**Background**

We build benchtop liquid analysers and need a single-channel stepper motor syringe pump to fit inside them. It draws and dispenses small doses of aqueous buffer, dilute acid and alcohol. Our instrument supplies the valve, the two-phase stepper driver and the housing. We place yearly orders with call-offs. This is a mid-priced instrument component: accuracy and easy service matter more than the lowest price.

**Goals**

- At least 0.5 ml per stroke, in either direction, within 5 s.
- Smallest full-step dose no larger than 0.06 µl.
- Full-stroke volume within 1 % of nominal.
- Working line pressure 1.6 MPa.
- No metal in contact with the liquid, and bubbles in the syringe visible from above.
- A technician can change the syringe from above, with the pump installed, using at most one common hand tool.
- The controller can find a reference after power loss and notice a lost count. A broken sensor wire must read as "stop".
- Running into either end of travel at the working current must do no damage.

**Constraints**

- 500 pumps a year.
- Envelope 165 mm long, 65 mm wide and 105 mm high, without cables and tube fitting. Mass at most 0.9 kg.
- Mounting: four M3 screws from above, on a 138 x 48 mm rectangle.
- Liquid port: male 1/4-28 UNF for a flat-bottom fitting, pointing along the pump.
- Supply: 24 V DC, at most 15 W. Sensor inputs are 5 V logic with pull-ups, and each sensor's 5 V feed is limited to 20 mA.
- Indoors, 10 to 35 °C, inside a closed housing that keeps fingers away.
- Our valve block relieves the line at 1.6 MPa, ahead of any valve that can shut.

# The design

**What the dose and the pressure ask of the drive**

The bore sets stroke, dose and force together. A 5 mm bore has 19.6 mm² of area, so a 30 mm stroke sweeps 0.589 ml. With a 0.9° motor and a 1 mm lead, one full step is 0.0025 mm, or 0.049 µl. A 6 mm bore would give 0.071 µl and miss the limit. A 4 mm bore needs 40 mm of stroke for 0.5 ml, and that length is needed twice: inside the barrel and behind it. A 1.8° motor or a 2 mm lead would double the step to 0.098 µl.

At 1.6 MPa the piston pushes 1.6 x 19.6 = 31 N. I allow 14 N for seal drag, still to be measured, which makes 45 N. I rate the drive at 60 N.

**Folding the pump into 165 mm**

Putting syringe and screw on one axis is the simplest for the guides, but too long. Motor 41 mm, motor plate and coupling 29.5, nut housing with its travel 46.5, a barrel cut to 45 and an outlet of 13 add up to 175 mm. Side by side, a 42 mm motor and 27 mm clamps that open upward make 69 mm of width, against 65.

So the syringe lies on top of a plate and the drive hangs below it. An arm on the carriage rises through a slot and pushes the plunger. The syringe is then open from above, and the host's four screws go through the margins of the same plate. The price is a 42 mm lever between screw and syringe.

**A direct screw at a quarter of the motor's current**

A NEMA 17 motor turns an 8 x 1 ball screw through a rigid sleeve. At 90 % efficiency each N mm gives 2π x 0.9 / 1 = 5.65 N, so 60 N takes 10.6 N mm. A sliding screw of the same lead, with friction of 0.15, is about 22 % efficient and would take 43 N mm.

The driver is set to 0.25 A rms, not the motor's 1.1 A. That gives 300 x 0.25 / 1.1 = 68 N mm, or 58 after the detent torque. Thrust, drag, iron loss and the ramp take about 28, a margin of 2.1. The low setting also limits a stall to (68.2 + 10) x 5.65 = 442 N; full current would push about 1750 N.

Thrust both ways goes into one flanged F695 bearing in the end plate. A retainer clamps its outer ring and a lock nut its inner ring. The motor's own bearings guide the other end of the screw.

**Two rails for a 42 mm lever**

The rated 60 N tips the carriage with 60 x 0.042 = 2.5 N m. One MGN7C block is good for about 2.85 N m static, which is too close, and a single central rail would lie where the arm has to rise. Two rails 35 mm apart give 5.7 N m and let the arm pass between them. The near rail lies against a machined wall. The far one floats in its groove and is set by the carriage, so the two do not fight.

**Ends of travel that cannot tip the guides**

A thin fin under the carriage cuts two light beams. The front one is home, 1 mm before the piston would reach the outlet liner. The rear one trips 22 mm, or 8800 steps, from home and checks the count; the host counts the last 8 mm. Each beam stays cut up to its stop. With the host's pull-ups, a broken wire reads the same as a cut beam.

The hard stops are 31.5 mm apart. A stop on the arm would put 442 N on the 42 mm lever, 18.6 N m. Both stops therefore lie round the screw: the nut meets a steel collar on the screw's end, and the nut housing meets the coupling. With the end plate as rear stop, the F695 would take the 442 N as pure thrust, and the spinning rotor's momentum on top. Makers of deep-groove bearings allow at most half the static rating of 430 N, here 215 N, and less on small bores. The collar is clamped between the screw's shoulder and the bearing's inner ring, so the force runs through collar, inner ring and lock nut back into the screw, and not through the balls. Tightening the lock nut to 0.5 N m preloads it with about 500 N, so the M5 thread's core of 15.1 mm² sees up to (500 + 442) / 15.1 = 62 MPa. The rotor's momentum adds to this and has still to be worked out. In work the bearing carries the rated 60 N at most, 14 % of its static rating. The nut's screws have button heads, which stay 1.35 mm clear of the end plate.

**Holding glass without bending it**

Glass shows bubbles and holds an accurate bore. Under 1.6 MPa the 8 x 5 mm tube carries 1.6 x (4² + 2.5²) / (4² − 2.5²) = 3.7 MPa of hoop stress. Bending is the greater danger. The barrel, held at the outlet, has a stiffness of 3EI/L³ = 3 x 63,000 x 170 / 53.8³ = 206 N/mm at its rear end, so a rear clamp 0.1 mm off line would put about 26 MPa into it. I allow 7 MPa for lasting load.

So only the outlet is gripped, on a land 1 mm long that can rock into line. The rear collar floats in a silicone O-ring of about 55 N/mm. In series with the barrel, this cuts the same error to 4.3 N and 5.5 MPa. Both steel ends are bonded with a flexible epoxy cured at 60 °C, so they stay shrunk on the glass over the working range.

**A wet path of glass and PTFE**

The piston is a PTFE cup swaged over a barb on the steel rod. An O-ring inside it keeps one rib pressed outward as the PTFE creeps. A PTFE liner plugs the front of the barrel, runs through the steel outlet cap and is flanged over its nose, where it forms the fitting's sealing face. Liquid meets glass and PTFE, with an FKM ring as second seal round the liner. Glass and PTFE resist buffer, dilute acid and alcohol. Common FKM swells in methanol, so the buyer must name the alcohol before the ring's grade is fixed.

**Plates and bar at 500 a year**

Dies and moulds would have to be paid back by 500 sets a year, so the frame is four milled plates of 6061-T6, anodised. A bent sheet frame would not hold the bearing seat and motor pilot in line for a rigid coupling. Six dowels locate the uprights. The carriage is milled in one piece, so nut, guides and arm share few set-ups. Round pieces are turned from bar: aluminium for coupling and retainer, stainless steel 304 for the syringe ends, plunger and stop collar, PTFE for the seals. Motor, screw, guides, bearing, glass tube and thumb screws are bought.

**Wiring, assembly and syringe change**

No cable moves. The host plugs into one motor socket and two three-way switch sockets. The switch boards carry no resistors, so they rely on the host's limited 5 V feed.

The saddles go on the top plate first, then the carriage with its guides. The motor plate follows, then the screw, its stop collar, the end plate and its bearing from outside. The coupling is tightened on the motor shaft only once the frame is closed, so the end bearing alone sets the screw's position. The switch boards go in from below, and the syringe last.

To change the syringe, the technician undoes the tube fitting, four thumb screws and one M3 screw behind the arm, then lifts it out.

**Check against the brief**

- Volume: met, 0.589 ml against 0.5.
- Time: met by calculation. A whole stroke takes 29 mm at 10 mm/s and its last millimetre at 2 mm/s, 3.4 s plus ramps.
- Step dose: met, 0.049 µl against 0.06.
- 1 % accuracy: to be tested. The bore's ±0.01 mm alone takes 0.4 %. The end bearing is not preloaded, so the host must take up play after each reversal.
- 1.6 MPa: missed as yet, because of the glass. Motor and guides meet it by calculation; the seals are to be tested. The glass inside the outlet cap is a weak spot: I estimate 6 to 11 MPa locally, so looser fits exceed my 7 MPa. The fits round the cap must be narrowed until the loosest pairing stays below that; their limits have still to be worked out, and may mean sorting parts. A long pressure test must confirm them, as even the best fit is only 1 MPa clear by estimate. These fits aren't in the model below yet, and the pump can't be released without them.
- No wetted metal, visible bubbles: met. The liquid in the barrel ends 1 mm short of the steel outlet cap, under open glass.
- Syringe change: met, with one hex key, provided the host's tube fitting is a finger-tight one.
- Reference, count check and broken wire: met.
- Running into the stops: both ends to be tested. Guides and end bearing are bypassed, but at the front stop the coupling's set screws must hold the 442 N and the rotor's momentum. Backing off needs a test too, as the nut rubs on the collar and the housing on the coupling.
- Envelope: met, 149.2 x 55 x 91.8 mm within 165 x 65 x 105.
- Mass: about 0.75 kg estimated, to be weighed.
- Mounting and port: met, with four 3.4 mm holes on 138 x 48 mm and a male 1/4-28 UNF end along the pump.
- Power: met. Copper loss is 2 x 0.25² x 3.8 = 0.5 W and shaft power at 600 rpm 1.7 W. Backing off a stop at the motor's full 1.1 A takes the most, 2 x 1.1² x 3.8 = 9.2 W in the coils, which leaves 5.8 of the 15 W for shaft and driver.
- Temperature: to be tested on bonded syringes.
- Price: not costed.

The pump has no overload release of its own. On a shut line without the host's relief valve, the guides pass their rating at 5.7 / 0.042 = 136 N and the glass breaks. The piston's grip is the other doubt: filling pulls about 16 N on 2.7 mm² of PTFE lip, 6 MPa, which needs an endurance test.

design.py (build123d, millimetres) builds the pieces and their assembly, and ends with product, the parts list, where each made piece names the folder of its shop programs. Its other words: bodies: what moves as one, the first standing still; joins: how the copies of a body hold; joints: a tree, each at 0 in the pose drawn; holds_by: the pair that keeps a setting, or hand, or load; stops: copies that meet at the end of a range; couples: gears, screws, belts and cables; cables: drawn only; order: each copy with the way it comes from, and how far; show: about six seconds of the product at work; stands: false if it is held, hung or bolted down; mounted: what a wall, door or bench holds; comes_out: pulls right out; part_of: the larger machine; yearly: how many are made in a year; spec: the ratings, loads, sizes and flows of such a product; drives: what moves each axis; tools: tool points with their payload; unit: two parts of one bought reducer or screw; tolerances: datums, sizes and fits that matter, by piece. Part 1 of 2:

FILE: design.py
"""Open-frame syringe pump: a stepper turns a ball screw, whose carriage pushes the plunger of a glass syringe."""
import math

from build123d import *


# ---- Shop standards
EDGE_BREAK = 0.3
LEAD_IN = 0.3
DRILL_ANGLE = 140
M2, M2_PITCH, M2_CLEAR, M2_CBORE, M2_HEAD_H = 2, 0.4, 2.4, 4.2, 2
M3, M3_PITCH, M3_CLEAR, M3_CBORE, M3_HEAD_H = 3, 0.5, 3.4, 6.2, 3
M3_CSK = 2.24 * M3                                       # ISO 10642 head
TAP_RUN_OUT = 1.5                                        # drilled below a blind thread
SHAFT_PLAY = 0.02                                        # off a shaft that slips into a reamed hole
DOWEL_D, DOWEL_L, DOWEL_SLIP_D = 2, 6, 2.02              # ISO 2338 m6, snug in H7 and shut in by two blind holes
DOWEL_DRILL, DOWEL_REAM_DEPTH, DOWEL_DRILL_DEPTH = 1.8, 3.2, 3.8

# ---- Frame; x = 0 is the outer face of the end plate
PLATE_T, BOX_L, BOX_W, UPRIGHT_H = 5, 88, 42, 50
BOTTOM_LIP = 0.5                                         # past each upright
TOP_L, TOP_T = 146, 6
TOP_W = 55                                               # covers the guide blocks
TOP_LIP = 1.4                                            # long enough to leave a wall round the sunk screws
UPRIGHT_XS = (PLATE_T / 2, BOX_L - PLATE_T / 2)
FRAME_SCREW_Y, FRAME_DOWEL_Y, FRAME_TAP_DEPTH = 10, 16, 7
ARM_SLOT_W, SLOT_R, ARM_SLOT_PLAY = 16, 3, 0.5           # the arm stays clear of the slot's ends
HOST_XS, HOST_Y = (3, 141), 24                           # M3 screws into the host instrument
SCREW_RISE = 21.5                                        # screw axis over the bottom plate
SYRINGE_RISE = 7.5                                       # syringe axis over the top plate

# ---- Limit switches: Vishay TCST2103 slot interrupter, JST XH side-entry socket, T-shaped board
SWITCH_XS = (24, 57.5)
STROKE = 30                                              # counted from the home switch
SWITCH_SLOT_X0, SWITCH_SLOT_L, SWITCH_SLOT_W = 14, 54, 13
SPARE_XS, SPARE_EMPTY_X, SPARE_Y = (32, 50), 28, 12.5    # further tapped holes; the screws in four of them are only parked there
SENSOR_T, SENSOR_SPAN, SENSOR_EAR_T, SENSOR_HOLE_Y, SENSOR_HOLE_D = 6.3, 24.5, 2.6, 9.5, 3.3
SENSOR_W, SENSOR_H, SENSOR_GAP = 11.9, 10.8, 3.1
BEAM_Z, BEAM_W, BEAM_H = 8.2, 1, 1.5                     # the TCST2103's beam over its base, and its slit
SENSOR_LEG, SENSOR_LEG_PITCH, SENSOR_LEG_HOLE = 0.5, (2.54, 7.62), 0.9
BOARD_T, BOARD_EAR_SPAN, BOARD_STEM_END, BOARD_STEM_W, BOARD_R = 1.6, 25, 12.5, 13, 1
SOCKET_L, SOCKET_W, SOCKET_H, SOCKET_WALL = 7, 9.9, 6, 0.8  # JST S3B-XH
SOCKET_PIN, SOCKET_PITCH, SOCKET_PIN_X, SOCKET_PIN_HOLE = 0.64, 2.5, 4.9, 1.0
LEG_STAND_OUT = 1.2

# ---- Levels
Z_BOARD = SOCKET_H
Z_BOTTOM = Z_BOARD + BOARD_T + SENSOR_EAR_T
Z_SILL = Z_BOTTOM + PLATE_T
Z_SCREW = Z_SILL + SCREW_RISE
Z_ROOF = Z_SILL + UPRIGHT_H
Z_DECK = Z_ROOF + TOP_T
Z_SYRINGE = Z_DECK + SYRINGE_RISE

# ---- Guides: MGN7 rail and MGN7C block, one on each side of the arm
RAIL_X0, RAIL_L, RAIL_W, RAIL_H, RAIL_Y = 6.5, 57, 7, 4.8, 17.5
RAIL_HOLES, RAIL_PITCH, RAIL_CBORE_DEPTH = 4, 15, 2.3
RAIL_TRACK_Z, RAIL_TRACK_R, RAIL_RELIEF_W, RAIL_RELIEF_DEPTH, RAIL_CHAMFER = 3.3, 0.6, 0.35, 0.85, 0.2
RAIL_SINK, RAIL_GROOVE_L, RAIL_GROOVE_W, RAIL_GROOVE_R = 1, RAIL_L + 3.5, 7.4, 1.5
RAIL_GROOVE_YS = ((RAIL_GROOVE_W - RAIL_W) / 2 - RAIL_Y, RAIL_Y)  # rail 1 lies against its groove's outer wall, the datum; rail 2 floats and follows it
GUIDE_H, GUIDE_LIFT, GUIDE_PLAY = 8, 1.5, 0.02
BLOCK_L, BLOCK_W, BLOCK_CAP_L, BLOCK_WIPER_L = 13.5, 17, 3.5, 1
BLOCK_HOLE_PITCH, BLOCK_TAP_DEPTH, BLOCK_DATUM_H, BLOCK_GROOVE = (8, 12), 2.5, 3.6, 0.4
WIPER_SCREW_Y, WIPER_SCREW_Z, WIPER_SCREW_D, WIPER_SCREW_L = 5.5, 6, 1.2, 4

# ---- Ball screw 0801 with its flanged nut, and its fixed bearing, a flanged F695
SCREW_D, LEAD, BALL_GROOVE_R = 8, 1, 0.4
BEARING_D, BEARING_INNER_RING_D = 13, 7.6
BEARING_BORE, BEARING_W, BEARING_FLANGE_D, BEARING_FLANGE_T = 5, 4, 15, 1
BEARING_SEAT_D, BEARING_JOURNAL_D = 13.01, 4.99          # H7 and g6: both rings slip on and are clamped, so the balls keep their clearance
BEARING_SINK = PLATE_T - BEARING_W                       # under the outer face, which leaves it flush inside
RECESS_D, RECESS_DEPTH = BEARING_FLANGE_D + 0.2, BEARING_SINK + BEARING_FLANGE_T
RETAINER_D, RETAINER_T, RETAINER_BORE, RETAINER_PCD = 24, 2, 12.5, 19.5
RETAINER_GAP = 0.1                                       # stays open, so that the spigot squeezes the bearing's flange
SPIGOT_D, SPIGOT_L = RECESS_D - 0.1, BEARING_SINK + RETAINER_GAP
RETAINER_TAP_DEPTH, RETAINER_DRILL_DEPTH = 3.5, 4.2
LOCK_D, LOCK_PITCH, LOCK_NUT_T, LOCK_NUT_AF = 5, 0.5, 2.5, 8  # ISO 4035 M5 x 0.5 clamps the inner ring
END_JOURNAL_L, LOCK_THREAD_L = 3, 4.5                    # the thread begins inside the ring
STOP_COLLAR_D, STOP_COLLAR_L = 14, 3                     # the rear stop, clamped on the screw's end journal
STOP_BOSS_D, STOP_BOSS_L = 6.5, 0.5                      # bears on the inner ring only
DRIVE_JOURNAL_D, DRIVE_JOURNAL_L, SHAFT_FLAT = 6, 8, 0.5
NUT_D, NUT_L, NUT_FLANGE_D, NUT_FLANGE_T, NUT_FLATS = 14, 16, 27, 4, 18
NUT_PCD, NUT_HOLE_ANGLE, NUT_TAP_DEPTH = 21, 30, 8
NUT_BORE_D = NUT_D + M3_CLEAR - M3                       # floats as far as the flange does on its screws

# ---- Coupling
COUPLING_X0, COUPLING_L, COUPLING_D, COUPLING_CHAMFER = 58.5, 21.5, 20, 0.5
COUPLING_STEP = 9.3                                      # depth of the screw's bore
SET_SCREW_L, JOURNAL_SET_X, MOTOR_SET_XS = 6, 4.5, (13, 17.5)
FLAT_ANGLE, SET_SCREW_SPREAD = -70, 90                   # about the axis, from straight up: the flats face the frame's open side

# ---- Motor: NEMA 17, Minebea 17PY-Z142
MOTOR_W, MOTOR_FRONT_L, MOTOR_STACK_L, MOTOR_REAR_L = 42, 8, 23.5, 9.5
MOTOR_CAP_D, MOTOR_STACK_D = 53, 50                      # across the corners
MOTOR_CAP_R, MOTOR_STACK_R, MOTOR_REAR_R = 3, 0.5, 1.5
STACK_FLUTE_R, STACK_FLUTE_DEPTH = 2, 0.4                # along the middle of each side
MOTOR_HOLE_PITCH, MOTOR_PILOT_D, MOTOR_PILOT_L, MOTOR_SHAFT_D, MOTOR_SHAFT_L = 31, 22, 2, 5, 20
MOTOR_L = MOTOR_FRONT_L + MOTOR_STACK_L + MOTOR_REAR_L
LABEL_L, LABEL_H, LABEL_T, LABEL_X = 15, 25, 0.1, 20.5
MOTOR_BEARING_D, MOTOR_BEARING_W, MOTOR_BEARING_XS = 16, 5, (-0.5, 34)  # 625
MOTOR_ROOM_D, MOTOR_ROOM_DEPTH, MOTOR_BOSS_D, MOTOR_EYE_D = 38, 5, 20, 12
POLES, POLE_W, STATOR_BORE, STATOR_SHOE_D, STATOR_YOKE_D, STATOR_MOUTH = 8, 3.5, 26, 28.4, 37, 2
COIL_R0, COIL_R1, COIL_BUILD = 14.5, 17.5, 3
ROTOR_D, ROTOR_HUB_D, MAGNET_D, MAGNET_L = 25.7, 7, 24, 2.5
WAVE_WASHER_T, TIE_SCREW_L, TIE_SCREW_CBORE, TIE_SCREW_SINK, LEAD_WIRE_D = 0.5, 34, 5.8, 2.5, 0.8
MOTOR_INNER_RING_D, MOTOR_FLAT_L = 8.5, 11
PLUG_L, PLUG_W, PLUG_T, PLUG_PITCH, PLUG_X = 8.5, 15, 5, 2, 35.5  # JST PH six-way socket

# ---- Carriage; its heights count from the screw axis
CARRIAGE_X0, CARRIAGE_T, CARRIAGE_R, CARRIAGE_BEVEL = 29.5, 15, 2, 0.4
BAR_W, BAR_T = 2 * RAIL_Y + BLOCK_W, 5
BAR_TOP = Z_ROOF + RAIL_SINK - GUIDE_H - Z_SCREW
LEDGE_W, LEDGE_H = 2 * RAIL_Y - BLOCK_W, 1.5             # the blocks' datum edges bear on its sides
NECK_W, HOUSING_W, HOUSING_TOP, HOUSING_DROP, SHOULDER_R = 12, 18, 11, 14.5, 0.8
FLAG_T, FLAG_L, FLAG_DROP = 1.5, 12.5, 22.5              # reaches 1.6 below the middle of the beams
ARM_W, ARM_T, ARM_REACH = 10, 10, Z_SYRINGE - Z_SCREW
ARM_STEP = CARRIAGE_T - ARM_T                            # also the radius that blends it
ARM_BLEND_Z = ARM_REACH - ARM_W / 2

# ---- Clamps
CLAMP_XS, CLAMP_T, CLAMP_W, CLAMP_CAP_H, CLAMP_CAP_R = (73.5, 131.5), 6, 27, 8, 2
CLAMP_GAP, SEAM_R = 0.2, 0.2                             # the gap stays open at the front, where the cap squeezes the outlet; the rear cap closes on its saddle
CLAMP_SHIFTS = (CLAMP_GAP / 2, 0)                        # so the rear saddle stands that much higher, and its closed seat is centred on the syringe axis
SEAT_D, KNOB_Y = 11.2, 10
SEAT_DEPTH, THROAT_D = 4.5, 6.5                          # the seats' back walls trap the syringe
POCKET_W, POCKET_DEPTH, TONGUE_PLAY, SADDLE_LIFT = 5.5, 2, 0.05, 0.1  # each saddle stands on a tongue in a pocket of the top plate
POCKET_L, SADDLE_DROP = 2 * KNOB_Y + POCKET_W, SYRINGE_RISE + POCKET_DEPTH
KNOB_STUD_L, KNOB_TURNS = 12, 9
KNOB_D, KNOB_TOP_D, KNOB_H, KNOB_DOME, KNOB_NECK_D, KNOB_NECK_H, KNOB_RIBS = 10.2, 9.4, 3.6, 0.7, 6, 0.8, 28
KNOB_RIM_R = 1

# ---- Syringe, 0.5 ml
BARREL_D, BARREL_BORE, BARREL_L = 8, 5, 57
BARREL_SOCKET_D, OUTLET_SOCKET_DEPTH = 8.1, 4.2          # room for the glue line
# The clamps don't bend the glass: the outlet cap is gripped on a narrow land, on which it rocks into line, and the rear collar floats in a soft O-ring.
# The ring gives at 55 N/mm, so 0.1 off line puts 5.5 MPa in the glass even if the land didn't rock; the glass bears 7 for good.
END_FLOAT, END_CHAMFER = 0.3, 0.3                        # room round both steel ends in their seats; the closed rear cap leaves 0.2 of it
END_D = SEAT_D - 2 * END_FLOAT
OUTLET_BODY_L, OUTLET_NOSE_CHAMFER = 5.5, 0.4
LAND_L, LAND_X = 1, OUTLET_BODY_L - SEAT_DEPTH + CLAMP_T / 2  # in line with the knobs
LAND_D, SEAT_BAND = SEAT_D - SHAFT_PLAY, SHAFT_PLAY / 2  # the land drops into its seat by hand, and the knobs take up the play
LAND_CHAMFER = OUTLET_BODY_L - LAND_X - LAND_L / 2
OUTLET_NECK_D, OUTLET_NECK_L, OUTLET_THREAD_L, OUTLET_TIP_L = 5, 5, 5.7, 1
OUTLET_THREAD_D, OUTLET_PITCH = 6.35, 25.4 / 28          # 1/4-28 UNF flat-bottom fitting
OUTLET_L = OUTLET_BODY_L + OUTLET_NECK_L + OUTLET_THREAD_L + OUTLET_TIP_L
COLLAR_NOSE_D, COLLAR_NOSE_L = 9.7, 1.2
COLLAR_L, COLLAR_FLOOR, COLLAR_EYE_D = 5.2, 2.3, 5.5
COLLAR_RING_BORE, COLLAR_RING_X = 9.5, 1.3               # silicone of 50 Shore A, squeezed 15% at the sides and 25% by the closed cap
SEAL_D = BARREL_BORE + 0.05                              # PTFE is squeezed 1%: more would overstress the glass
RING_CORD, RING_GROOVE_W, RING_GLAND = 1, 1.3, 0.75      # the two sealing O-rings are FKM of 90 Shore A, squeezed 25% in grooves filled to 80%
LINER_HEAD_D, LINER_HEAD_L, LINER_STEM_D, PASSAGE_D = BARREL_BORE + 0.02, 5.2, 3, 1.5
LINER_RING_BORE, LINER_RING_X = 3.5, 2.7                 # seals on the glass, inside the outlet cap
LINER_GROOVE_D = BARREL_BORE - 2 * RING_GLAND
LINER_FLANGE_D, LINER_FLANGE_T = 4.4, 0.4
LINER_L = LINER_HEAD_L + OUTLET_L - OUTLET_SOCKET_DEPTH + LINER_FLANGE_T
PISTON_L, PISTON_RIBS, PISTON_RIB_PITCH, PISTON_GROOVE_R, PISTON_GROOVE_DEPTH = 7, 4, 2, 0.5, 0.35
PISTON_TIP_D, PISTON_TIP_L, SEAL_CHAMFER = 1.6, 0.8, 0.2
CUP_D, CUP_DEPTH, LIP_D, LIP_L = 3.4, 6, 2.8, 1.2        # the piston is a cup whose lip closes behind the rod's barb
PISTON_RING_BORE, PISTON_RING_X = 1.8, (PISTON_L + PISTON_RIB_PITCH) / 2  # under the third rib, which it keeps on the glass when the PTFE sets or cools
PLUNGER_L, ROD_D, BUTTON_D, BUTTON_T, CONE_D, CONE_L = 60.5, 4, 10, 2, 4.8, 4
ROD_COLLAR_D, ROD_COLLAR_L = 4.6, 2
STUD_D, STUD_NECK_D = CUP_D - 0.05, LIP_D - 0.05         # the rod can turn in the piston
STUD_GROOVE_D, STUD_TIP_D, STUD_TIP_L = CUP_D - 2 * RING_GLAND, 2.7, 0.6
PLUNGER_TAP_DEPTH, PLUNGER_DRILL_DEPTH = 4.8, 5.6

# ---- Stations along x
X_CARRIAGE_MID = CARRIAGE_X0 + CARRIAGE_T / 2
X_BUTTON = CARRIAGE_X0 + CARRIAGE_T
X_OUTLET = CLAMP_XS[1] - CLAMP_T / 2 + SEAT_DEPTH - OUTLET_BODY_L
X_BARREL_END = X_OUTLET + OUTLET_SOCKET_DEPTH
X_BARREL = X_BARREL_END - BARREL_L
X_COLLAR = X_BARREL - COLLAR_FLOOR
X_LINER = X_BARREL_END - LINER_HEAD_L
X_RETAINER = -RETAINER_GAP - RETAINER_T

# The flag's front edge covers the beam of switch 2 at EMPTY; its rear edge covers that of switch 1 at 8 before FULL, and keeps it covered up to the stop.
EMPTY = SWITCH_XS[1] + BEAM_W / 2 - X_BUTTON
FULL = EMPTY - STROKE
# Both stops lie round the screw's axis, so a stall on them doesn't tip the guide blocks: the nut meets the stop collar, and the nut housing the coupling.
# Collar and coupling are fixed on the screw, so the end bearing doesn't feel the stall either.
# At the front stop the piston is still 0.5 from the liner.
REAR_STOP, FRONT_STOP = PLATE_T + STOP_COLLAR_L - (CARRIAGE_X0 - NUT_FLANGE_T), COUPLING_X0 - X_BUTTON
ARM_SLOT_X0, ARM_SLOT_L = CARRIAGE_X0 + REAR_STOP - ARM_SLOT_PLAY, CARRIAGE_T + FRONT_STOP - REAR_STOP + 2 * ARM_SLOT_PLAY


def both_sides(xs, y):
    return [(x, side * y) for x in xs for side in (-1, 1)]


def grid(a, b):
    return both_sides((-a / 2, a / 2), b / 2)


def mirrored(half):
    return half + [(-u, v, r) for u, v, r in reversed(half)]


# ---- Hole patterns: (x, y) in the flat plates, (y, z) from the screw axis in the upright pieces
FRAME_SCREWS = both_sides(UPRIGHT_XS, FRAME_SCREW_Y)
TOP_DOWELS = both_sides(UPRIGHT_XS, FRAME_DOWEL_Y)
BOTTOM_DOWELS = [(x, 0) for x in UPRIGHT_XS]
SADDLE_SCREWS = both_sides(CLAMP_XS, KNOB_Y)
HOST_HOLES = both_sides(HOST_XS, HOST_Y)
RAIL_HOLE_XS = [RAIL_L / 2 + (k - (RAIL_HOLES - 1) / 2) * RAIL_PITCH for k in range(RAIL_HOLES)]
RAIL_SCREWS = both_sides([RAIL_X0 + x for x in RAIL_HOLE_XS], RAIL_Y)
BLOCK_SCREWS = [(CARRIAGE_T / 2 + x, side * RAIL_Y + y) for side in (-1, 1) for x, y in grid(*BLOCK_HOLE_PITCH)]
SWITCH_SCREWS = both_sides(SWITCH_XS, SENSOR_HOLE_Y)
SPARE_SCREWS = both_sides(SPARE_XS, SPARE_Y)
BOTTOM_TAPS = SWITCH_SCREWS + SPARE_SCREWS + both_sides([SPARE_EMPTY_X], SPARE_Y)
MOTOR_HOLES = grid(MOTOR_HOLE_PITCH, MOTOR_HOLE_PITCH)
NUT_HOLES = grid(NUT_PCD * math.sin(math.radians(NUT_HOLE_ANGLE)), NUT_PCD * math.cos(math.radians(NUT_HOLE_ANGLE)))
RETAINER_HOLES = [(0, side * RETAINER_PCD / 2) for side in (-1, 1)]
SENSOR_LEGS = grid(*SENSOR_LEG_PITCH)
SOCKET_PINS = [(SOCKET_PIN_X, k * SOCKET_PITCH) for k in (-1, 0, 1)]
SET_SCREWS = [(JOURNAL_SET_X, FLAT_ANGLE), (JOURNAL_SET_X, FLAT_ANGLE - SET_SCREW_SPREAD), *[(x, FLAT_ANGLE) for x in MOTOR_SET_XS]]  # (x, angle) in the coupling

# ---- Outlines: corners with their radii, anticlockwise
CARRIAGE_OUTLINE = mirrored([
    (FLAG_T / 2, -FLAG_DROP, 0), (FLAG_T / 2, -HOUSING_DROP, CARRIAGE_R),
    (HOUSING_W / 2, -HOUSING_DROP, CARRIAGE_R), (HOUSING_W / 2, HOUSING_TOP, SHOULDER_R),
    (NECK_W / 2, HOUSING_TOP, CARRIAGE_R), (NECK_W / 2, BAR_TOP - BAR_T, CARRIAGE_R),
    (BAR_W / 2, BAR_TOP - BAR_T, 0), (BAR_W / 2, BAR_TOP + LEDGE_H, 0),
    (ARM_W / 2, BAR_TOP + LEDGE_H, CARRIAGE_R), (ARM_W / 2, ARM_REACH, 0)])
SADDLE_OUTLINE = mirrored([(CLAMP_W / 2, SADDLE_LIFT - SYRINGE_RISE, 0), (CLAMP_W / 2, -CLAMP_GAP / 2, SEAM_R)])
CAP_OUTLINE = mirrored([(CLAMP_W / 2, CLAMP_GAP / 2, SEAM_R), (CLAMP_W / 2, CLAMP_CAP_H, CLAMP_CAP_R)])
BOARD_OUTLINE = [(-SENSOR_T / 2, -BOARD_EAR_SPAN / 2, 0), (SENSOR_T / 2, -BOARD_EAR_SPAN / 2, 0), (SENSOR_T / 2, -BOARD_STEM_W / 2, BOARD_R),
                 (BOARD_STEM_END, -BOARD_STEM_W / 2, 0), (BOARD_STEM_END, BOARD_STEM_W / 2, 0),
                 (SENSOR_T / 2, BOARD_STEM_W / 2, BOARD_R), (SENSOR_T / 2, BOARD_EAR_SPAN / 2, 0), (-SENSOR_T / 2, BOARD_EAR_SPAN / 2, 0)]

UP, DOWN, AHEAD, BACK, NEAR, FAR = (0, 0, 1), (0, 0, -1), (1, 0, 0), (-1, 0, 0), (0, -1, 0), (0, 1, 0)
ON_FACE = (Align.CENTER, Align.CENTER, Align.MIN)
UNDER_FACE = (Align.CENTER, Align.CENTER, Align.MAX)
FROM_X = (Align.MIN, Align.CENTER)


# ---- Features that the pieces share
def on_level(z, points, way=UP):
    """Places on a level face that looks the given way."""
    return [Location(Plane((x, y, z), x_dir=AHEAD, z_dir=way)) for x, y in points]


def on_station(x, points, way=AHEAD, z=0):
    """Places on a face across the screw axis that looks the given way."""
    return [Location(Plane((x, u, z + v), x_dir=(0, 1, 0), z_dir=way)) for u, v in points]


def point_length(d):
    return d / 2 / math.tan(math.radians(DRILL_ANGLE / 2))


def chamfered_hole(d, depth):
    CounterSinkHole(d / 2, d / 2 + LEAD_IN, depth, 90)


def drilled_hole(d, depth):
    Hole(d / 2, depth)
    with Locations((0, 0, -depth)):
        Cone(0, d / 2, point_length(d), align=UNDER_FACE, mode=Mode.SUBTRACT)


def tapped_hole(depth):
    chamfered_hole(M3, depth)
    drilled_hole(M3 - M3_PITCH, depth + TAP_RUN_OUT)


def dowel_hole(d):
    chamfered_hole(d, DOWEL_REAM_DEPTH)
    drilled_hole(DOWEL_DRILL, DOWEL_DRILL_DEPTH)


def outline(corners):
    with BuildSketch() as sketch:
        Polygon(*[(u, v) for u, v, _ in corners], align=None)
        for u, v, r in corners:
            if r:
                fillet(sketch.vertices().sort_by_distance((u, v, 0))[0], r)
    return sketch.sketch


def half_section(*points, plane=Plane.XY):
    """The half section of a round piece, from (place along the axis, diameter)."""
    with BuildSketch(plane) as sketch:
        Polygon(*[(x, d / 2) for x, d in points], align=None)
    return sketch.sketch


UPRIGHT_AXIS = Plane((0, 0, 0), x_dir=UP, z_dir=(0, 1, 0))  # half sections of screws, which stand along z


def rims(part, axis):
    """The outer edges of a piece's two end faces."""
    faces = part.faces().sort_by(axis)
    return faces[0].outer_wire().edges() + faces[-1].outer_wire().edges()


# ---- Frame
def make_top_plate():
    with BuildPart() as plate:
        with BuildSketch():
            with Locations((-TOP_LIP, 0)):
                Rectangle(TOP_L, TOP_W, align=FROM_X)
            with Locations((ARM_SLOT_X0, 0)):
                RectangleRounded(ARM_SLOT_L, ARM_SLOT_W, SLOT_R, align=FROM_X, mode=Mode.SUBTRACT)
        extrude(amount=TOP_T)
        chamfer(plate.edges().group_by(Axis.Z)[0] + plate.edges().group_by(Axis.Z)[-1], EDGE_BREAK)
        with BuildSketch():
            with Locations(*[(RAIL_X0 + RAIL_L / 2, y) for y in RAIL_GROOVE_YS]):
                RectangleRounded(RAIL_GROOVE_L, RAIL_GROOVE_W, RAIL_GROOVE_R)
        extrude(amount=RAIL_SINK, mode=Mode.SUBTRACT)
        with Locations(*on_level(TOP_T, RAIL_SCREWS)):
            Hole(M2 / 2)
        with Locations(*on_level(TOP_T, FRAME_SCREWS)):
            CounterBoreHole(M3_CLEAR / 2, M3_CBORE / 2, M3_HEAD_H)
        for x, shift in zip(CLAMP_XS, CLAMP_SHIFTS):
            with BuildSketch(Plane.XY.offset(TOP_T)):
                with Locations((x, 0)):
                    SlotOverall(POCKET_L, POCKET_W, rotation=90)
            extrude(amount=shift - POCKET_DEPTH, mode=Mode.SUBTRACT)
        with Locations(*on_level(0, SADDLE_SCREWS, DOWN)):
            CounterSinkHole(M3_CLEAR / 2, M3_CSK / 2, counter_sink_angle=90)
        with Locations(*on_level(TOP_T, HOST_HOLES)):
            chamfered_hole(M3_CLEAR, TOP_T)
        with Locations(*on_level(0, TOP_DOWELS, DOWN)):
            dowel_hole(DOWEL_D)
    return plate.part


def make_bottom_plate():
    with BuildPart() as plate:
        with BuildSketch():
            with Locations((-BOTTOM_LIP, 0)):
                Rectangle(BOX_L + 2 * BOTTOM_LIP, BOX_W, align=FROM_X)
            with Locations((SWITCH_SLOT_X0, 0)):
                RectangleRounded(SWITCH_SLOT_L, SWITCH_SLOT_W, SLOT_R, align=FROM_X, mode=Mode.SUBTRACT)
        extrude(amount=-PLATE_T)
        chamfer(plate.edges().group_by(Axis.Z)[0] + plate.edges().group_by(Axis.Z)[-1], EDGE_BREAK)
        with Locations(*FRAME_SCREWS):
            Hole(M3_CLEAR / 2)
        with Locations(*BOTTOM_TAPS):
            Hole(M3 / 2)
        with Locations(*BOTTOM_DOWELS):
            dowel_hole(DOWEL_D)
    return plate.part


def upright_blank():
    """What end plate and motor plate share; the origin is on the screw axis."""
    with BuildPart() as plate:
        with BuildSketch(Plane.YZ):
            with Locations((0, UPRIGHT_H / 2 - SCREW_RISE)):
                Rectangle(BOX_W, UPRIGHT_H)
        extrude(amount=PLATE_T)
        chamfer(rims(plate, Axis.X), EDGE_BREAK)
        top, screws = UPRIGHT_H - SCREW_RISE, both_sides([PLATE_T / 2], FRAME_SCREW_Y)
        with Locations(*on_level(top, screws), *on_level(-SCREW_RISE, screws, DOWN)):
            tapped_hole(FRAME_TAP_DEPTH)
        with Locations(*on_level(top, both_sides([PLATE_T / 2], FRAME_DOWEL_Y)), *on_level(-SCREW_RISE, [(PLATE_T / 2, 0)], DOWN)):
            dowel_hole(DOWEL_SLIP_D)
    return plate.part


def make_end_plate():
    with BuildPart() as plate:
        add(upright_blank())
        with Locations(*on_station(0, [(0, 0)], BACK)):
            chamfered_hole(RECESS_D, RECESS_DEPTH)       # for the bearing's flange and the retainer's spigot
        with Locations(*on_station(RECESS_DEPTH, [(0, 0)], BACK)):
            chamfered_hole(BEARING_SEAT_D, PLATE_T)      # seat of the F695 bearing
        with Locations(*on_station(0, RETAINER_HOLES, BACK)):
            chamfered_hole(M2, RETAINER_TAP_DEPTH)
            Hole((M2 - M2_PITCH) / 2, RETAINER_DRILL_DEPTH)
    return plate.part


def make_retainer():
    """Clamps the bearing's flange in the end plate and takes the dispensing thrust; the lock nut turns in its bore."""
    c, end = EDGE_BREAK, RETAINER_T + SPIGOT_L
    with BuildPart() as retainer:
        revolve(half_section(
            (0, RETAINER_BORE + 2 * c), (0, RETAINER_D - 2 * c), (c, RETAINER_D), (RETAINER_T, RETAINER_D), (RETAINER_T, SPIGOT_D),
            (end - LEAD_IN, SPIGOT_D), (end, SPIGOT_D - 2 * LEAD_IN), (end, RETAINER_BORE), (c, RETAINER_BORE)), Axis.X)
        with Locations(*on_station(0, RETAINER_HOLES, BACK)):
            Hole(M2_CLEAR / 2)
    return retainer.part


def make_motor_plate():
    with BuildPart() as plate:
        add(upright_blank())
        with Locations(*on_station(PLATE_T, [(0, 0)])):
            chamfered_hole(MOTOR_PILOT_D, PLATE_T)       # NEMA 17 pilot
        with Locations(*on_station(PLATE_T, MOTOR_HOLES)):
            Hole(M3_CLEAR / 2)
    return plate.part


# ---- Drive
def make_carriage():
    """Flag, nut housing, crossbar and pusher arm in one; the origin is on the screw axis, at the nut's flange."""
    with BuildPart() as carriage:
        with BuildSketch(Plane.YZ):
            add(outline(CARRIAGE_OUTLINE))
            with Locations((0, ARM_REACH)):
                Circle(ARM_W / 2)
        extrude(amount=CARRIAGE_T)
        chamfer(rims(carriage, Axis.X), CARRIAGE_BEVEL)
        with Locations(*on_level(BAR_TOP, both_sides([CARRIAGE_T / 2], RAIL_Y))):
            Box(CARRIAGE_T, BLOCK_W, LEDGE_H, align=ON_FACE, mode=Mode.SUBTRACT)  # seats of the MGN7C blocks
        with BuildSketch(Plane.XZ):
            with Locations((-ARM_STEP, ARM_BLEND_Z - ARM_STEP)):
                RectangleRounded(4 * ARM_STEP, 3 * ARM_W, ARM_STEP, align=(Align.CENTER, Align.MIN))
            with Locations((0, -HOUSING_DROP - CARRIAGE_R)):
                Rectangle(CARRIAGE_T - FLAG_L, FLAG_DROP, align=(Align.MIN, Align.MAX))
        extrude(amount=ARM_W, both=True, mode=Mode.SUBTRACT)
        bevel = half_section((ARM_STEP, ARM_W - 2 * CARRIAGE_BEVEL), (ARM_STEP, ARM_W + 2 * CARRIAGE_BEVEL), (ARM_STEP + 2 * CARRIAGE_BEVEL, ARM_W + 2 * CARRIAGE_BEVEL),
                             plane=Plane.XY.offset(ARM_REACH))
        revolve(bevel, Axis((0, 0, ARM_REACH), AHEAD), 180, mode=Mode.SUBTRACT)  # round the back of the arm's head
        with Locations(*on_station(0, [(0, 0)], BACK)):
            chamfered_hole(NUT_BORE_D, CARRIAGE_T)       # the nut centres itself on the screw in this play
        with Locations(*on_station(0, NUT_HOLES, BACK)):
            tapped_hole(NUT_TAP_DEPTH)
        with Locations(*on_station(ARM_STEP, [(0, ARM_REACH)], BACK)):
            Hole(M3_CLEAR / 2)
        with Locations(*on_level(BAR_TOP - BAR_T, BLOCK_SCREWS, DOWN)):
            CounterBoreHole(M2_CLEAR / 2, M2_CBORE / 2, M2_HEAD_H, BAR_T)
    return carriage.part


def make_coupling():
    c, end = COUPLING_CHAMFER, COUPLING_L
    with BuildPart() as coupling:
        revolve(half_section(
            (0, DRIVE_JOURNAL_D + 2 * LEAD_IN), (0, COUPLING_D - 2 * c), (c, COUPLING_D), (end - c, COUPLING_D), (end, COUPLING_D - 2 * c),
            (end, MOTOR_SHAFT_D + 2 * LEAD_IN), (end - LEAD_IN, MOTOR_SHAFT_D), (COUPLING_STEP, MOTOR_SHAFT_D),
            (COUPLING_STEP, DRIVE_JOURNAL_D), (LEAD_IN, DRIVE_JOURNAL_D)), Axis.X)
        with Locations(*[Location((x, 0, 0), (angle, 0, 0)) for x, angle in SET_SCREWS]):
            Cylinder(M3 / 2, COUPLING_D, align=ON_FACE, mode=Mode.SUBTRACT)
    return coupling.part


def make_stop_collar():
    """The rear stop, clamped between the screw's shoulder and the end bearing's inner ring; the origin is in the face on that ring."""
    c, end = EDGE_BREAK, STOP_COLLAR_L
    with BuildPart() as collar:
        revolve(half_section(
            (0, BEARING_BORE), (0, STOP_BOSS_D), (STOP_BOSS_L, STOP_BOSS_D), (STOP_BOSS_L, STOP_COLLAR_D - 2 * c), (STOP_BOSS_L + c, STOP_COLLAR_D),
            (end - c, STOP_COLLAR_D), (end, STOP_COLLAR_D - 2 * c), (end, BEARING_BORE + 2 * LEAD_IN), (end - LEAD_IN, BEARING_BORE)), Axis.X)
    return collar.part


# ---- Clamps; the origin is on the syringe axis, in the face toward the barrel
def clamp_seat():
    return half_section((0, 0), (0, SEAT_D + 2 * LEAD_IN), (LEAD_IN, SEAT_D), (SEAT_DEPTH, SEAT_D), (SEAT_DEPTH, THROAT_D), (CLAMP_T, THROAT_D), (CLAMP_T, 0))


def make_saddle():
    with BuildPart() as saddle:
        extrude(Plane.YZ * outline(SADDLE_OUTLINE), CLAMP_T, dir=AHEAD)
        revolve(clamp_seat(), Axis.X, mode=Mode.SUBTRACT)
        with BuildSketch(Plane.XY.offset(-SADDLE_DROP)):
            with Locations((CLAMP_T / 2, 0)):
                SlotOverall(POCKET_L - TONGUE_PLAY, POCKET_W - TONGUE_PLAY, rotation=90)
        extrude(amount=POCKET_DEPTH + SADDLE_LIFT)
        chamfer(saddle.edges().group_by(Axis.Z)[0], LEAD_IN)
        with Locations(*on_level(-SADDLE_DROP, both_sides([CLAMP_T / 2], KNOB_Y), DOWN)):
            chamfered_hole(M3, SADDLE_DROP)              # takes the fixing screw from below and the knob from above, their tips 1.5 apart
    return saddle.part


def make_clamp_cap():
    with BuildPart() as cap:
        extrude(Plane.YZ * outline(CAP_OUTLINE), CLAMP_T, dir=AHEAD)
        revolve(clamp_seat(), Axis.X, mode=Mode.SUBTRACT)
        with Locations(*both_sides([CLAMP_T / 2], KNOB_Y)):
            Hole(M3_CLEAR / 2)
    return cap.part


# ---- Syringe; each piece lies along x from its rear face
def ring_groove(x, d, root):
    """The corners of an O-ring's groove in a half section."""
    rear, front = x - RING_GROOVE_W / 2, x + RING_GROOVE_W / 2
    return (rear, d), (rear, root), (front, root), (front, d)


def make_outlet_cap():
    body, neck = OUTLET_BODY_L, OUTLET_BODY_L + OUTLET_NECK_L
    run, land = (OUTLET_THREAD_D - OUTLET_NECK_D) / 2, LAND_X - LAND_L / 2
    with BuildPart() as cap:
        revolve(half_section(
            (0, BARREL_SOCKET_D + 2 * LEAD_IN), (0, END_D - 2 * OUTLET_NOSE_CHAMFER), (OUTLET_NOSE_CHAMFER, END_D),
            (land - END_FLOAT, END_D), (land, LAND_D), (land + LAND_L, LAND_D), (body, LAND_D - 2 * LAND_CHAMFER), (body, OUTLET_NECK_D),
            (neck, OUTLET_NECK_D), (neck + run, OUTLET_THREAD_D), (neck + OUTLET_THREAD_L - run, OUTLET_THREAD_D), (neck + OUTLET_THREAD_L, OUTLET_NECK_D),
            (OUTLET_L - END_CHAMFER, OUTLET_NECK_D), (OUTLET_L, OUTLET_NECK_D - 2 * END_CHAMFER), (OUTLET_L, LINER_STEM_D),
            (OUTLET_SOCKET_DEPTH + LEAD_IN, LINER_STEM_D), (OUTLET_SOCKET_DEPTH, LINER_STEM_D + 2 * LEAD_IN),
            (OUTLET_SOCKET_DEPTH, BARREL_SOCKET_D), (LEAD_IN, BARREL_SOCKET_D)), Axis.X)
    return cap.part


def make_rear_collar():
    step = COLLAR_L - COLLAR_NOSE_L
    with BuildPart() as collar:
        revolve(half_section(
            (0, COLLAR_EYE_D + 2 * LEAD_IN), (0, END_D - 2 * END_CHAMFER), (END_CHAMFER, END_D), *ring_groove(COLLAR_RING_X, END_D, COLLAR_RING_BORE),
            (step, END_D), (step, COLLAR_NOSE_D), (COLLAR_L, COLLAR_NOSE_D),
            (COLLAR_L, BARREL_SOCKET_D + 2 * LEAD_IN), (COLLAR_L - LEAD_IN, BARREL_SOCKET_D), (COLLAR_FLOOR, BARREL_SOCKET_D),
            (COLLAR_FLOOR, COLLAR_EYE_D), (LEAD_IN, COLLAR_EYE_D)), Axis.X)
    return collar.part


def make_liner(flanged=True):
    """Plugs the glass and lines the outlet. Its stem is flanged hot over the cap's nose, which traps it and gives the fitting's sealing face."""
    stem, nose = LINER_STEM_D - SHAFT_PLAY, LINER_L - LINER_FLANGE_T
    spare = LINER_FLANGE_T * (LINER_FLANGE_D ** 2 - PASSAGE_D ** 2) / (stem ** 2 - PASSAGE_D ** 2)
    tip = [(nose, stem), (nose, LINER_FLANGE_D), (LINER_L, LINER_FLANGE_D), (LINER_L, PASSAGE_D)] if flanged else [(nose + spare, stem), (nose + spare, PASSAGE_D)]
    with BuildPart() as liner:
        revolve(half_section(
            (0, PASSAGE_D + 2 * LEAD_IN), (0, LINER_HEAD_D - 2 * LEAD_IN), (LEAD_IN, LINER_HEAD_D), *ring_groove(LINER_RING_X, LINER_HEAD_D, LINER_GROOVE_D),
            (LINER_HEAD_L, LINER_HEAD_D), (LINER_HEAD_L, stem), *tip, (LEAD_IN, PASSAGE_D)), Axis.X)
    return liner.part


PISTON_GROOVE_XS = [PISTON_L / 2 + (k - (PISTON_RIBS - 2) / 2) * PISTON_RIB_PITCH for k in range(PISTON_RIBS - 1)]
PISTON_RIB_L = PISTON_GROOVE_XS[0] - PISTON_GROOVE_R
SWELL_D = round(math.sqrt(SEAL_D ** 2 + CUP_D ** 2 - LIP_D ** 2), 1)  # the rear rib before it is swaged


def make_piston(swaged=True):
    """A cup that slips over the rod's stud and O-ring. A hot sizing die then swages its rear rib in behind the barb."""
    c = SEAL_CHAMFER
    rear = [(0, SEAL_D - 2 * c), (c, SEAL_D)] if swaged else [(0, SWELL_D - 2 * c), (c, SWELL_D), (PISTON_RIB_L, SWELL_D), (PISTON_RIB_L, SEAL_D)]
    mouth = [(0, LIP_D + 2 * LEAD_IN), (LEAD_IN, LIP_D), (LIP_L, LIP_D), (LIP_L, CUP_D)] if swaged else [(0, CUP_D + 2 * LEAD_IN), (LEAD_IN, CUP_D)]
    with BuildPart() as piston:
        with BuildSketch():
            add(half_section((0, 0), *rear, (PISTON_L - c, SEAL_D), (PISTON_L, SEAL_D - 2 * c), (PISTON_L, PISTON_TIP_D), (PISTON_L + PISTON_TIP_L, 0)))
            with Locations(*[(x, SEAL_D / 2 - PISTON_GROOVE_DEPTH + PISTON_GROOVE_R) for x in PISTON_GROOVE_XS]):
                Circle(PISTON_GROOVE_R, mode=Mode.SUBTRACT)
        revolve(axis=Axis.X)
        revolve(half_section((0, 0), *mouth, (CUP_DEPTH, CUP_D), (CUP_DEPTH, 0)), Axis.X, mode=Mode.SUBTRACT)
    return piston.part


def make_plunger():
    collar, barb, end = PLUNGER_L - ROD_COLLAR_L, PLUNGER_L + LIP_L, PLUNGER_L + CUP_DEPTH
    with BuildPart() as plunger:
        with BuildSketch():
            add(half_section(
                (0, 0), (0, BUTTON_D - BUTTON_T), (BUTTON_T, BUTTON_D - BUTTON_T), (BUTTON_T, CONE_D), (BUTTON_T + CONE_L, ROD_D),
                (collar - (ROD_COLLAR_D - ROD_D) / 2, ROD_D), (collar, ROD_COLLAR_D), (PLUNGER_L, ROD_COLLAR_D), (PLUNGER_L, STUD_NECK_D),
                (barb, STUD_NECK_D), (barb, STUD_D), *ring_groove(PLUNGER_L + PISTON_RING_X, STUD_D, STUD_GROOVE_D),
                (end - STUD_TIP_L, STUD_D), (end, STUD_TIP_D), (end, 0)))
            with Locations((BUTTON_T / 2, (BUTTON_D - BUTTON_T) / 2)):
                Circle(BUTTON_T / 2)
        revolve(axis=Axis.X)
        with Locations(*on_station(0, [(0, 0)], BACK)):
            chamfered_hole(M3, PLUNGER_TAP_DEPTH)
            drilled_hole(M3 - M3_PITCH, PLUNGER_DRILL_DEPTH)
    return plunger.part


def make_barrel():
    with BuildPart() as barrel:
        revolve(half_section((0, BARREL_BORE + 2 * LEAD_IN), (0, BARREL_D), (BARREL_L, BARREL_D), (BARREL_L, BARREL_BORE + 2 * LEAD_IN),
                             (BARREL_L - LEAD_IN, BARREL_BORE), (LEAD_IN, BARREL_BORE)), Axis.X)
    return barrel.part


def make_o_ring(bore):
    with BuildPart() as ring:
        Torus((bore + RING_CORD) / 2, RING_CORD / 2)
    return ring.part


# ---- Limit switches; the origin is under the interrupter's middle
def make_switch_board():
    with BuildPart() as board:
        extrude(outline(BOARD_OUTLINE), BOARD_T, dir=UP)
        for holes, d in ((both_sides([0], SENSOR_HOLE_Y), SENSOR_HOLE_D), (SENSOR_LEGS, SENSOR_LEG_HOLE), (SOCKET_PINS, SOCKET_PIN_HOLE)):
            with Locations(*holes):
                Hole(d / 2)
    return board.part


def make_interrupter():
    tower = (SENSOR_W - SENSOR_GAP) / 2
    towers = both_sides([0], (SENSOR_GAP + tower) / 2)
    with BuildPart() as sensor:
        with BuildSketch():
            RectangleRounded(SENSOR_T, SENSOR_SPAN, 1)
            with Locations(*both_sides([0], SENSOR_HOLE_Y)):
                Circle(SENSOR_HOLE_D / 2, mode=Mode.SUBTRACT)
        extrude(amount=SENSOR_EAR_T)
        with Locations(*towers):
            Box(SENSOR_T, tower, SENSOR_H, align=ON_FACE)
        with Locations(*on_level(SENSOR_H, towers)):
            Box(SENSOR_T - 2, tower - 2, 0.3, align=UNDER_FACE, mode=Mode.SUBTRACT)
        with Locations((0, 0, BEAM_Z)):
            Box(BEAM_W, SENSOR_GAP + 1, BEAM_H, mode=Mode.SUBTRACT)  # beam slits
        with Locations(*SENSOR_LEGS):
            Box(SENSOR_LEG, SENSOR_LEG, BOARD_T + LEG_STAND_OUT, align=UNDER_FACE)
    return sensor.part


def make_switch_socket():
    with BuildPart() as socket:
        with Locations((BOARD_STEM_END, 0, -SOCKET_H / 2)):
            mouth = (Align.MAX, Align.CENTER, Align.CENTER)
            Box(SOCKET_L, SOCKET_W, SOCKET_H, align=mouth)
            Box(SOCKET_L - 2 * SOCKET_WALL, SOCKET_W - 2 * SOCKET_WALL, SOCKET_H - 2 * SOCKET_WALL, align=mouth, mode=Mode.SUBTRACT)
            with Locations((0, 0, -1.5)):
                Box(3, SOCKET_W, 1, align=mouth, mode=Mode.SUBTRACT)  # keys the plug
        with Locations(*on_level(-SOCKET_H / 2, SOCKET_PINS)):
            Box(SOCKET_PIN, SOCKET_PIN, SOCKET_H / 2 + BOARD_T + LEG_STAND_OUT, align=ON_FACE)
            with Locations((-SOCKET_PIN / 2, 0)):
                Box(SOCKET_L, SOCKET_PIN, SOCKET_PIN, align=(Align.MIN, Align.CENTER, Align.CENTER))
    return socket.part


# ---- Bought: guides; the origin is in the rail's seat, and they hang below it
def rail_section(play=0.0):
    with BuildSketch() as section:
        Rectangle(RAIL_W + 2 * play, RAIL_H + play, align=(Align.CENTER, Align.MAX))
        with Locations((-RAIL_W / 2, -RAIL_TRACK_Z), (RAIL_W / 2, -RAIL_TRACK_Z)):
            Circle(RAIL_TRACK_R - play, mode=Mode.SUBTRACT)
    return section.sketch


def block_section(inset):
    with BuildSketch() as section:
        with Locations((0, -GUIDE_LIFT)):
            Rectangle(BLOCK_W - 2 * inset, GUIDE_H - GUIDE_LIFT - inset, align=(Align.CENTER, Align.MAX))
        chamfer(section.vertices(), 0.2)
        add(rail_section(GUIDE_PLAY), mode=Mode.SUBTRACT)
    return Plane.YZ * section.sketch


WIPER_SCREWS = [(side * WIPER_SCREW_Y, -WIPER_SCREW_Z) for side in (-1, 1)]


def make_rail():
    with BuildPart() as rail:
        with BuildSketch(Plane.YZ) as section:
            add(rail_section())
            chamfer(section.vertices().group_by(Axis.Y)[0], RAIL_CHAMFER)
            with Locations((-RAIL_W / 2, -RAIL_TRACK_Z), (RAIL_W / 2, -RAIL_TRACK_Z)):
                Rectangle(2 * RAIL_RELIEF_DEPTH, RAIL_RELIEF_W, mode=Mode.SUBTRACT)  # clears the wire that retains the balls
        extrude(amount=RAIL_L)
        with Locations(*on_level(-RAIL_H, [(x, 0) for x in RAIL_HOLE_XS], DOWN)):
            CounterBoreHole(M2_CLEAR / 2, M2_CBORE / 2, RAIL_CBORE_DEPTH)
    return rail.part


def make_guide_block():
    with BuildPart() as block:
        extrude(block_section(0), BLOCK_L / 2, both=True)
        with Locations(*on_level(BLOCK_DATUM_H - GUIDE_H, both_sides([0], BLOCK_W / 2))):
            Box(BLOCK_L, 0.4, GUIDE_H, align=ON_FACE, mode=Mode.SUBTRACT)  # relief above the datum edge
            Box(BLOCK_L, BLOCK_GROOVE * math.sqrt(2), BLOCK_GROOVE * math.sqrt(2), rotation=(45, 0, 0), mode=Mode.SUBTRACT)  # the groove that marks it
        with Locations(*on_level(-GUIDE_H, grid(*BLOCK_HOLE_PITCH), DOWN)):
            Hole(M2 / 2, BLOCK_TAP_DEPTH)
    return block.part


def block_end(length, inset):
    with BuildPart() as end:
        extrude(block_section(inset), length, dir=AHEAD)
        with Locations(*on_station(0, WIPER_SCREWS)):
            Hole(WIPER_SCREW_D / 2)
    return end.part


def make_block_cap():
    return block_end(BLOCK_CAP_L, 0.2)


def make_block_wiper():
    return block_end(BLOCK_WIPER_L, 0.3)


def make_wiper_screw():
    return make_pan_screw(WIPER_SCREW_D, WIPER_SCREW_L, 2.4, 0.8)


# ---- Bought: ball screw and bearings
SCREW_L = COUPLING_X0 - PLATE_T                          # from the end bearing to the coupling


def cut_flat(x0, length, d):
    with Locations(Location((x0, 0, 0), (FLAT_ANGLE, 0, 0))):
        with Locations((0, 0, d / 2 - SHAFT_FLAT)):
            Box(length, d, d, align=(Align.MIN, Align.CENTER, Align.MIN), mode=Mode.SUBTRACT)


def make_ball_screw():
    """Right-hand ball track, ends machined by its supplier; the origin is where the stop collar meets the end bearing."""
    pin, tail, journal, end = BEARING_JOURNAL_D, -END_JOURNAL_L - LOCK_THREAD_L, DRIVE_JOURNAL_D - SHAFT_PLAY, SCREW_L + DRIVE_JOURNAL_L
    with BuildPart() as turn:
        with BuildLine():
            Helix(LEAD, LEAD, SCREW_D / 2, direction=AHEAD)
        with BuildSketch(Plane(turn.pending_edges[0] @ 0, z_dir=turn.pending_edges[0] % 0)):
            Circle(BALL_GROOVE_R)
        sweep(is_frenet=True)
    with BuildPart() as screw:
        revolve(half_section(
            (tail, 0), (tail, pin - 2 * LEAD_IN), (tail + LEAD_IN, pin), (STOP_COLLAR_L, pin),
            (STOP_COLLAR_L, SCREW_D), (SCREW_L, SCREW_D), (SCREW_L, journal), (end - LEAD_IN, journal), (end, journal - 2 * LEAD_IN), (end, 0)), Axis.X)
        cut_flat(SCREW_L + 1, DRIVE_JOURNAL_L, DRIVE_JOURNAL_D)
        for k in range(-1, math.ceil(SCREW_L / LEAD) + 1):
            with Locations((k * LEAD + LEAD / 4, 0, 0)):
                add(turn.part, mode=Mode.SUBTRACT)
    return screw.part

def make_ball_nut():
    """The origin is in the flange's seating face."""
    with BuildPart() as nut:
        with BuildSketch(Plane.YZ):
            Circle(NUT_FLANGE_D / 2)
            Rectangle(NUT_FLATS, NUT_FLANGE_D + 1, mode=Mode.INTERSECT)
            with Locations(*NUT_HOLES):
                Circle(M3_CLEAR / 2, mode=Mode.SUBTRACT)
        extrude(amount=-NUT_FLANGE_T)
        chamfer(nut.faces().sort_by(Axis.X)[0].outer_wire().edges(), EDGE_BREAK)
        body = NUT_L - NUT_FLANGE_T
        revolve(half_section((0, 0), (0, NUT_D), (body - LEAD_IN, NUT_D), (body, NUT_D - 2 * LEAD_IN), (body, 0)), Axis.X)
        with Locations(*on_station(0, [(0, 0)])):
            Hole((SCREW_D + 0.05) / 2)
    return nut.part


def make_ring(bore, d, width):
    with BuildPart() as ring:
        revolve(half_section((0, bore), (0, d), (width, d), (width, bore)), Axis.X)
    return ring.part


def make_outer_ring(inner_ring_d, d, width):
    """A bearing's outer ring with its two shields, which lie below its faces."""
    bore, race, sink = inner_ring_d + 0.1, d - 1.8, 0.3
    with BuildPart() as ring:
        revolve(half_section((sink, bore), (sink, race), (0, race), (0, d), (width, d), (width, race), (width - sink, race), (width - sink, bore), plane=UPRIGHT_AXIS), Axis.Z)
    return ring.part


def make_flanged_ring():
    with BuildPart() as ring:
        add(make_outer_ring(BEARING_INNER_RING_D, BEARING_D, BEARING_W))
        with BuildSketch():
            Circle(BEARING_FLANGE_D / 2)
            Circle(BEARING_D / 2, mode=Mode.SUBTRACT)
        extrude(amount=BEARING_FLANGE_T)
    return ring.part


def make_inner_ring(bore, d, width):
    with BuildPart() as ring:
        Cylinder(d / 2, width, align=ON_FACE)
        Hole(bore / 2)
    return ring.part


# ---- Bought: motor; the origin is on the shaft, in the mounting face
X_STACK, X_REAR_CAP = MOTOR_FRONT_L, MOTOR_FRONT_L + MOTOR_STACK_L


def motor_section(corners_d, r, x):
    with BuildSketch(Plane.YZ.offset(x)) as section:
        Rectangle(MOTOR_W, MOTOR_W)
        Circle(corners_d / 2, mode=Mode.INTERSECT)
        fillet(section.vertices(), r)
    return section.sketch


def make_motor_front_cap():
    pilot, floor = MOTOR_PILOT_D - 2 * SHAFT_PLAY, X_STACK - MOTOR_ROOM_DEPTH
    with BuildPart() as cap:
        extrude(motor_section(MOTOR_CAP_D, MOTOR_CAP_R, 0), MOTOR_FRONT_L, dir=AHEAD)
        chamfer(cap.faces().sort_by(Axis.X)[0].edges(), 0.5)
        revolve(half_section((-MOTOR_PILOT_L, 0), (-MOTOR_PILOT_L, pilot - 2 * LEAD_IN), (LEAD_IN - MOTOR_PILOT_L, pilot), (0, pilot), (0, 0)), Axis.X)
        seat, boss = MOTOR_BEARING_XS[0], MOTOR_BEARING_XS[0] + MOTOR_BEARING_W
        revolve(half_section((-MOTOR_PILOT_L, 0), (-MOTOR_PILOT_L, MOTOR_EYE_D), (seat, MOTOR_EYE_D), (seat, MOTOR_BEARING_D), (boss, MOTOR_BEARING_D), (boss, MOTOR_BOSS_D),
                             (floor, MOTOR_BOSS_D), (floor, MOTOR_ROOM_D), (X_STACK, MOTOR_ROOM_D), (X_STACK, 0)), Axis.X, mode=Mode.SUBTRACT)
        with Locations(*on_station(0, MOTOR_HOLES)):
            Hole(M3 / 2)
    return cap.part


def make_motor_stator():
    with BuildPart() as stator:
        extrude(motor_section(MOTOR_STACK_D, MOTOR_STACK_R, X_STACK), MOTOR_STACK_L, dir=AHEAD)
        with BuildSketch(Plane.YZ.offset(X_STACK)):
            Circle(STATOR_YOKE_D / 2)
            Circle(STATOR_SHOE_D / 2, mode=Mode.SUBTRACT)
            with PolarLocations(STATOR_YOKE_D / 2, POLES, 180 / POLES):
                Rectangle(STATOR_YOKE_D - STATOR_BORE, POLE_W, mode=Mode.SUBTRACT)
            with PolarLocations(STATOR_SHOE_D / 2, POLES):
                Rectangle(4, STATOR_MOUTH)
            Circle(STATOR_BORE / 2)
            with Locations(*MOTOR_HOLES):
                Circle(M3_CLEAR / 2)
            with PolarLocations(MOTOR_W / 2 - STACK_FLUTE_DEPTH + STACK_FLUTE_R, 4):
                Circle(STACK_FLUTE_R)
        extrude(amount=MOTOR_STACK_L, mode=Mode.SUBTRACT)
    return stator.part


def make_motor_winding():
    """A coil on each pole, and the ring of links that joins them into two phases."""
    with BuildPart() as coil:
        with BuildSketch(Plane.XY.offset(COIL_R0)):
            with Locations((X_STACK + MOTOR_STACK_L / 2, 0)):
                RectangleRounded(MOTOR_STACK_L + 2 * COIL_BUILD, POLE_W + 2 * COIL_BUILD, COIL_BUILD)
                Rectangle(MOTOR_STACK_L, POLE_W, mode=Mode.SUBTRACT)
        extrude(amount=COIL_R1 - COIL_R0)
    with BuildPart() as winding:
        with Locations(*[Rot((k + 0.5) * 360 / POLES, 0, 0) for k in range(POLES)]):
            add(coil.part)
        with Locations((X_REAR_CAP + 0.5, 0, 0)):
            add(make_ring(2 * COIL_R0 + 2, 2 * COIL_R1 - 1, 1.5))
    return winding.part


def make_motor_rear_cap():
    floor, boss = X_REAR_CAP + MOTOR_ROOM_DEPTH, MOTOR_BEARING_XS[1]
    seat = boss + MOTOR_BEARING_W + WAVE_WASHER_T
    with BuildPart() as cap:
        extrude(motor_section(MOTOR_CAP_D, MOTOR_CAP_R, X_REAR_CAP), MOTOR_REAR_L, dir=AHEAD)
        fillet(cap.faces().sort_by(Axis.X)[-1].edges(), MOTOR_REAR_R)
        revolve(half_section((X_REAR_CAP, 0), (X_REAR_CAP, MOTOR_ROOM_D), (floor, MOTOR_ROOM_D), (floor, MOTOR_BOSS_D), (boss, MOTOR_BOSS_D), (boss, MOTOR_BEARING_D),
                             (seat, MOTOR_BEARING_D), (seat, MOTOR_EYE_D), (MOTOR_L, MOTOR_EYE_D), (MOTOR_L, 0)), Axis.X, mode=Mode.SUBTRACT)
        with Locations(*on_station(MOTOR_L, MOTOR_HOLES)):
            CounterBoreHole(M3_CLEAR / 2, TIE_SCREW_CBORE / 2, TIE_SCREW_SINK)
        with Locations((PLUG_X, MOTOR_W / 2, 0)):
            Box(PLUG_T, 8, PLUG_W, mode=Mode.SUBTRACT)
    return cap.part


def make_motor_rotor():
    front, rear = MOTOR_BEARING_XS[0] + MOTOR_BEARING_W, MOTOR_BEARING_XS[1]
    mid, shaft = X_STACK + MOTOR_STACK_L / 2, MOTOR_SHAFT_D - SHAFT_PLAY
    with BuildPart() as rotor:
        revolve(half_section(
            (-MOTOR_SHAFT_L, 0), (-MOTOR_SHAFT_L, shaft - 2 * LEAD_IN), (LEAD_IN - MOTOR_SHAFT_L, shaft), (-MOTOR_PILOT_L, shaft), (-MOTOR_PILOT_L, MOTOR_SHAFT_D),
            (front, MOTOR_SHAFT_D), (front, ROTOR_HUB_D), (X_STACK, ROTOR_HUB_D), (X_STACK, ROTOR_D),
            (mid - MAGNET_L / 2, ROTOR_D), (mid - MAGNET_L / 2, MAGNET_D), (mid + MAGNET_L / 2, MAGNET_D), (mid + MAGNET_L / 2, ROTOR_D),
            (X_REAR_CAP, ROTOR_D), (X_REAR_CAP, ROTOR_HUB_D), (rear, ROTOR_HUB_D), (rear, MOTOR_SHAFT_D),
            (rear + MOTOR_BEARING_W, MOTOR_SHAFT_D), (rear + MOTOR_BEARING_W, 0)), Axis.X)
        cut_flat(-MOTOR_SHAFT_L, MOTOR_FLAT_L, MOTOR_SHAFT_D)
    return rotor.part


PLUG_Y0 = MOTOR_ROOM_D / 2
PLUG_PIN_ZS = [(k - 2.5) * PLUG_PITCH for k in range(6)]


def make_motor_socket():
    with BuildPart() as socket:
        with Locations((PLUG_X, PLUG_Y0, 0)):
            Box(PLUG_T, PLUG_L, PLUG_W, align=(Align.CENTER, Align.MIN, Align.CENTER))
        with Locations((PLUG_X, PLUG_Y0 + PLUG_L, 0)):
            mouth = (Align.CENTER, Align.MAX, Align.CENTER)
            Box(PLUG_T - 1.2, 5, PLUG_W - 2, align=mouth, mode=Mode.SUBTRACT)
            with Locations((PLUG_T / 2, 0, 0)):
                Box(2, 4, 9, align=mouth, mode=Mode.SUBTRACT)  # keys the plug
            with Locations(*[(0, -1.5, z) for z in PLUG_PIN_ZS]):
                Box(0.5, 4, 0.5, align=mouth)
    return socket.part


def make_motor_label():
    with BuildPart() as label:
        with BuildSketch(Plane.XZ.offset(MOTOR_W / 2)):
            with Locations((LABEL_X, 0)):
                RectangleRounded(LABEL_L, LABEL_H, 0.8)
        extrude(amount=LABEL_T)
    return label.part
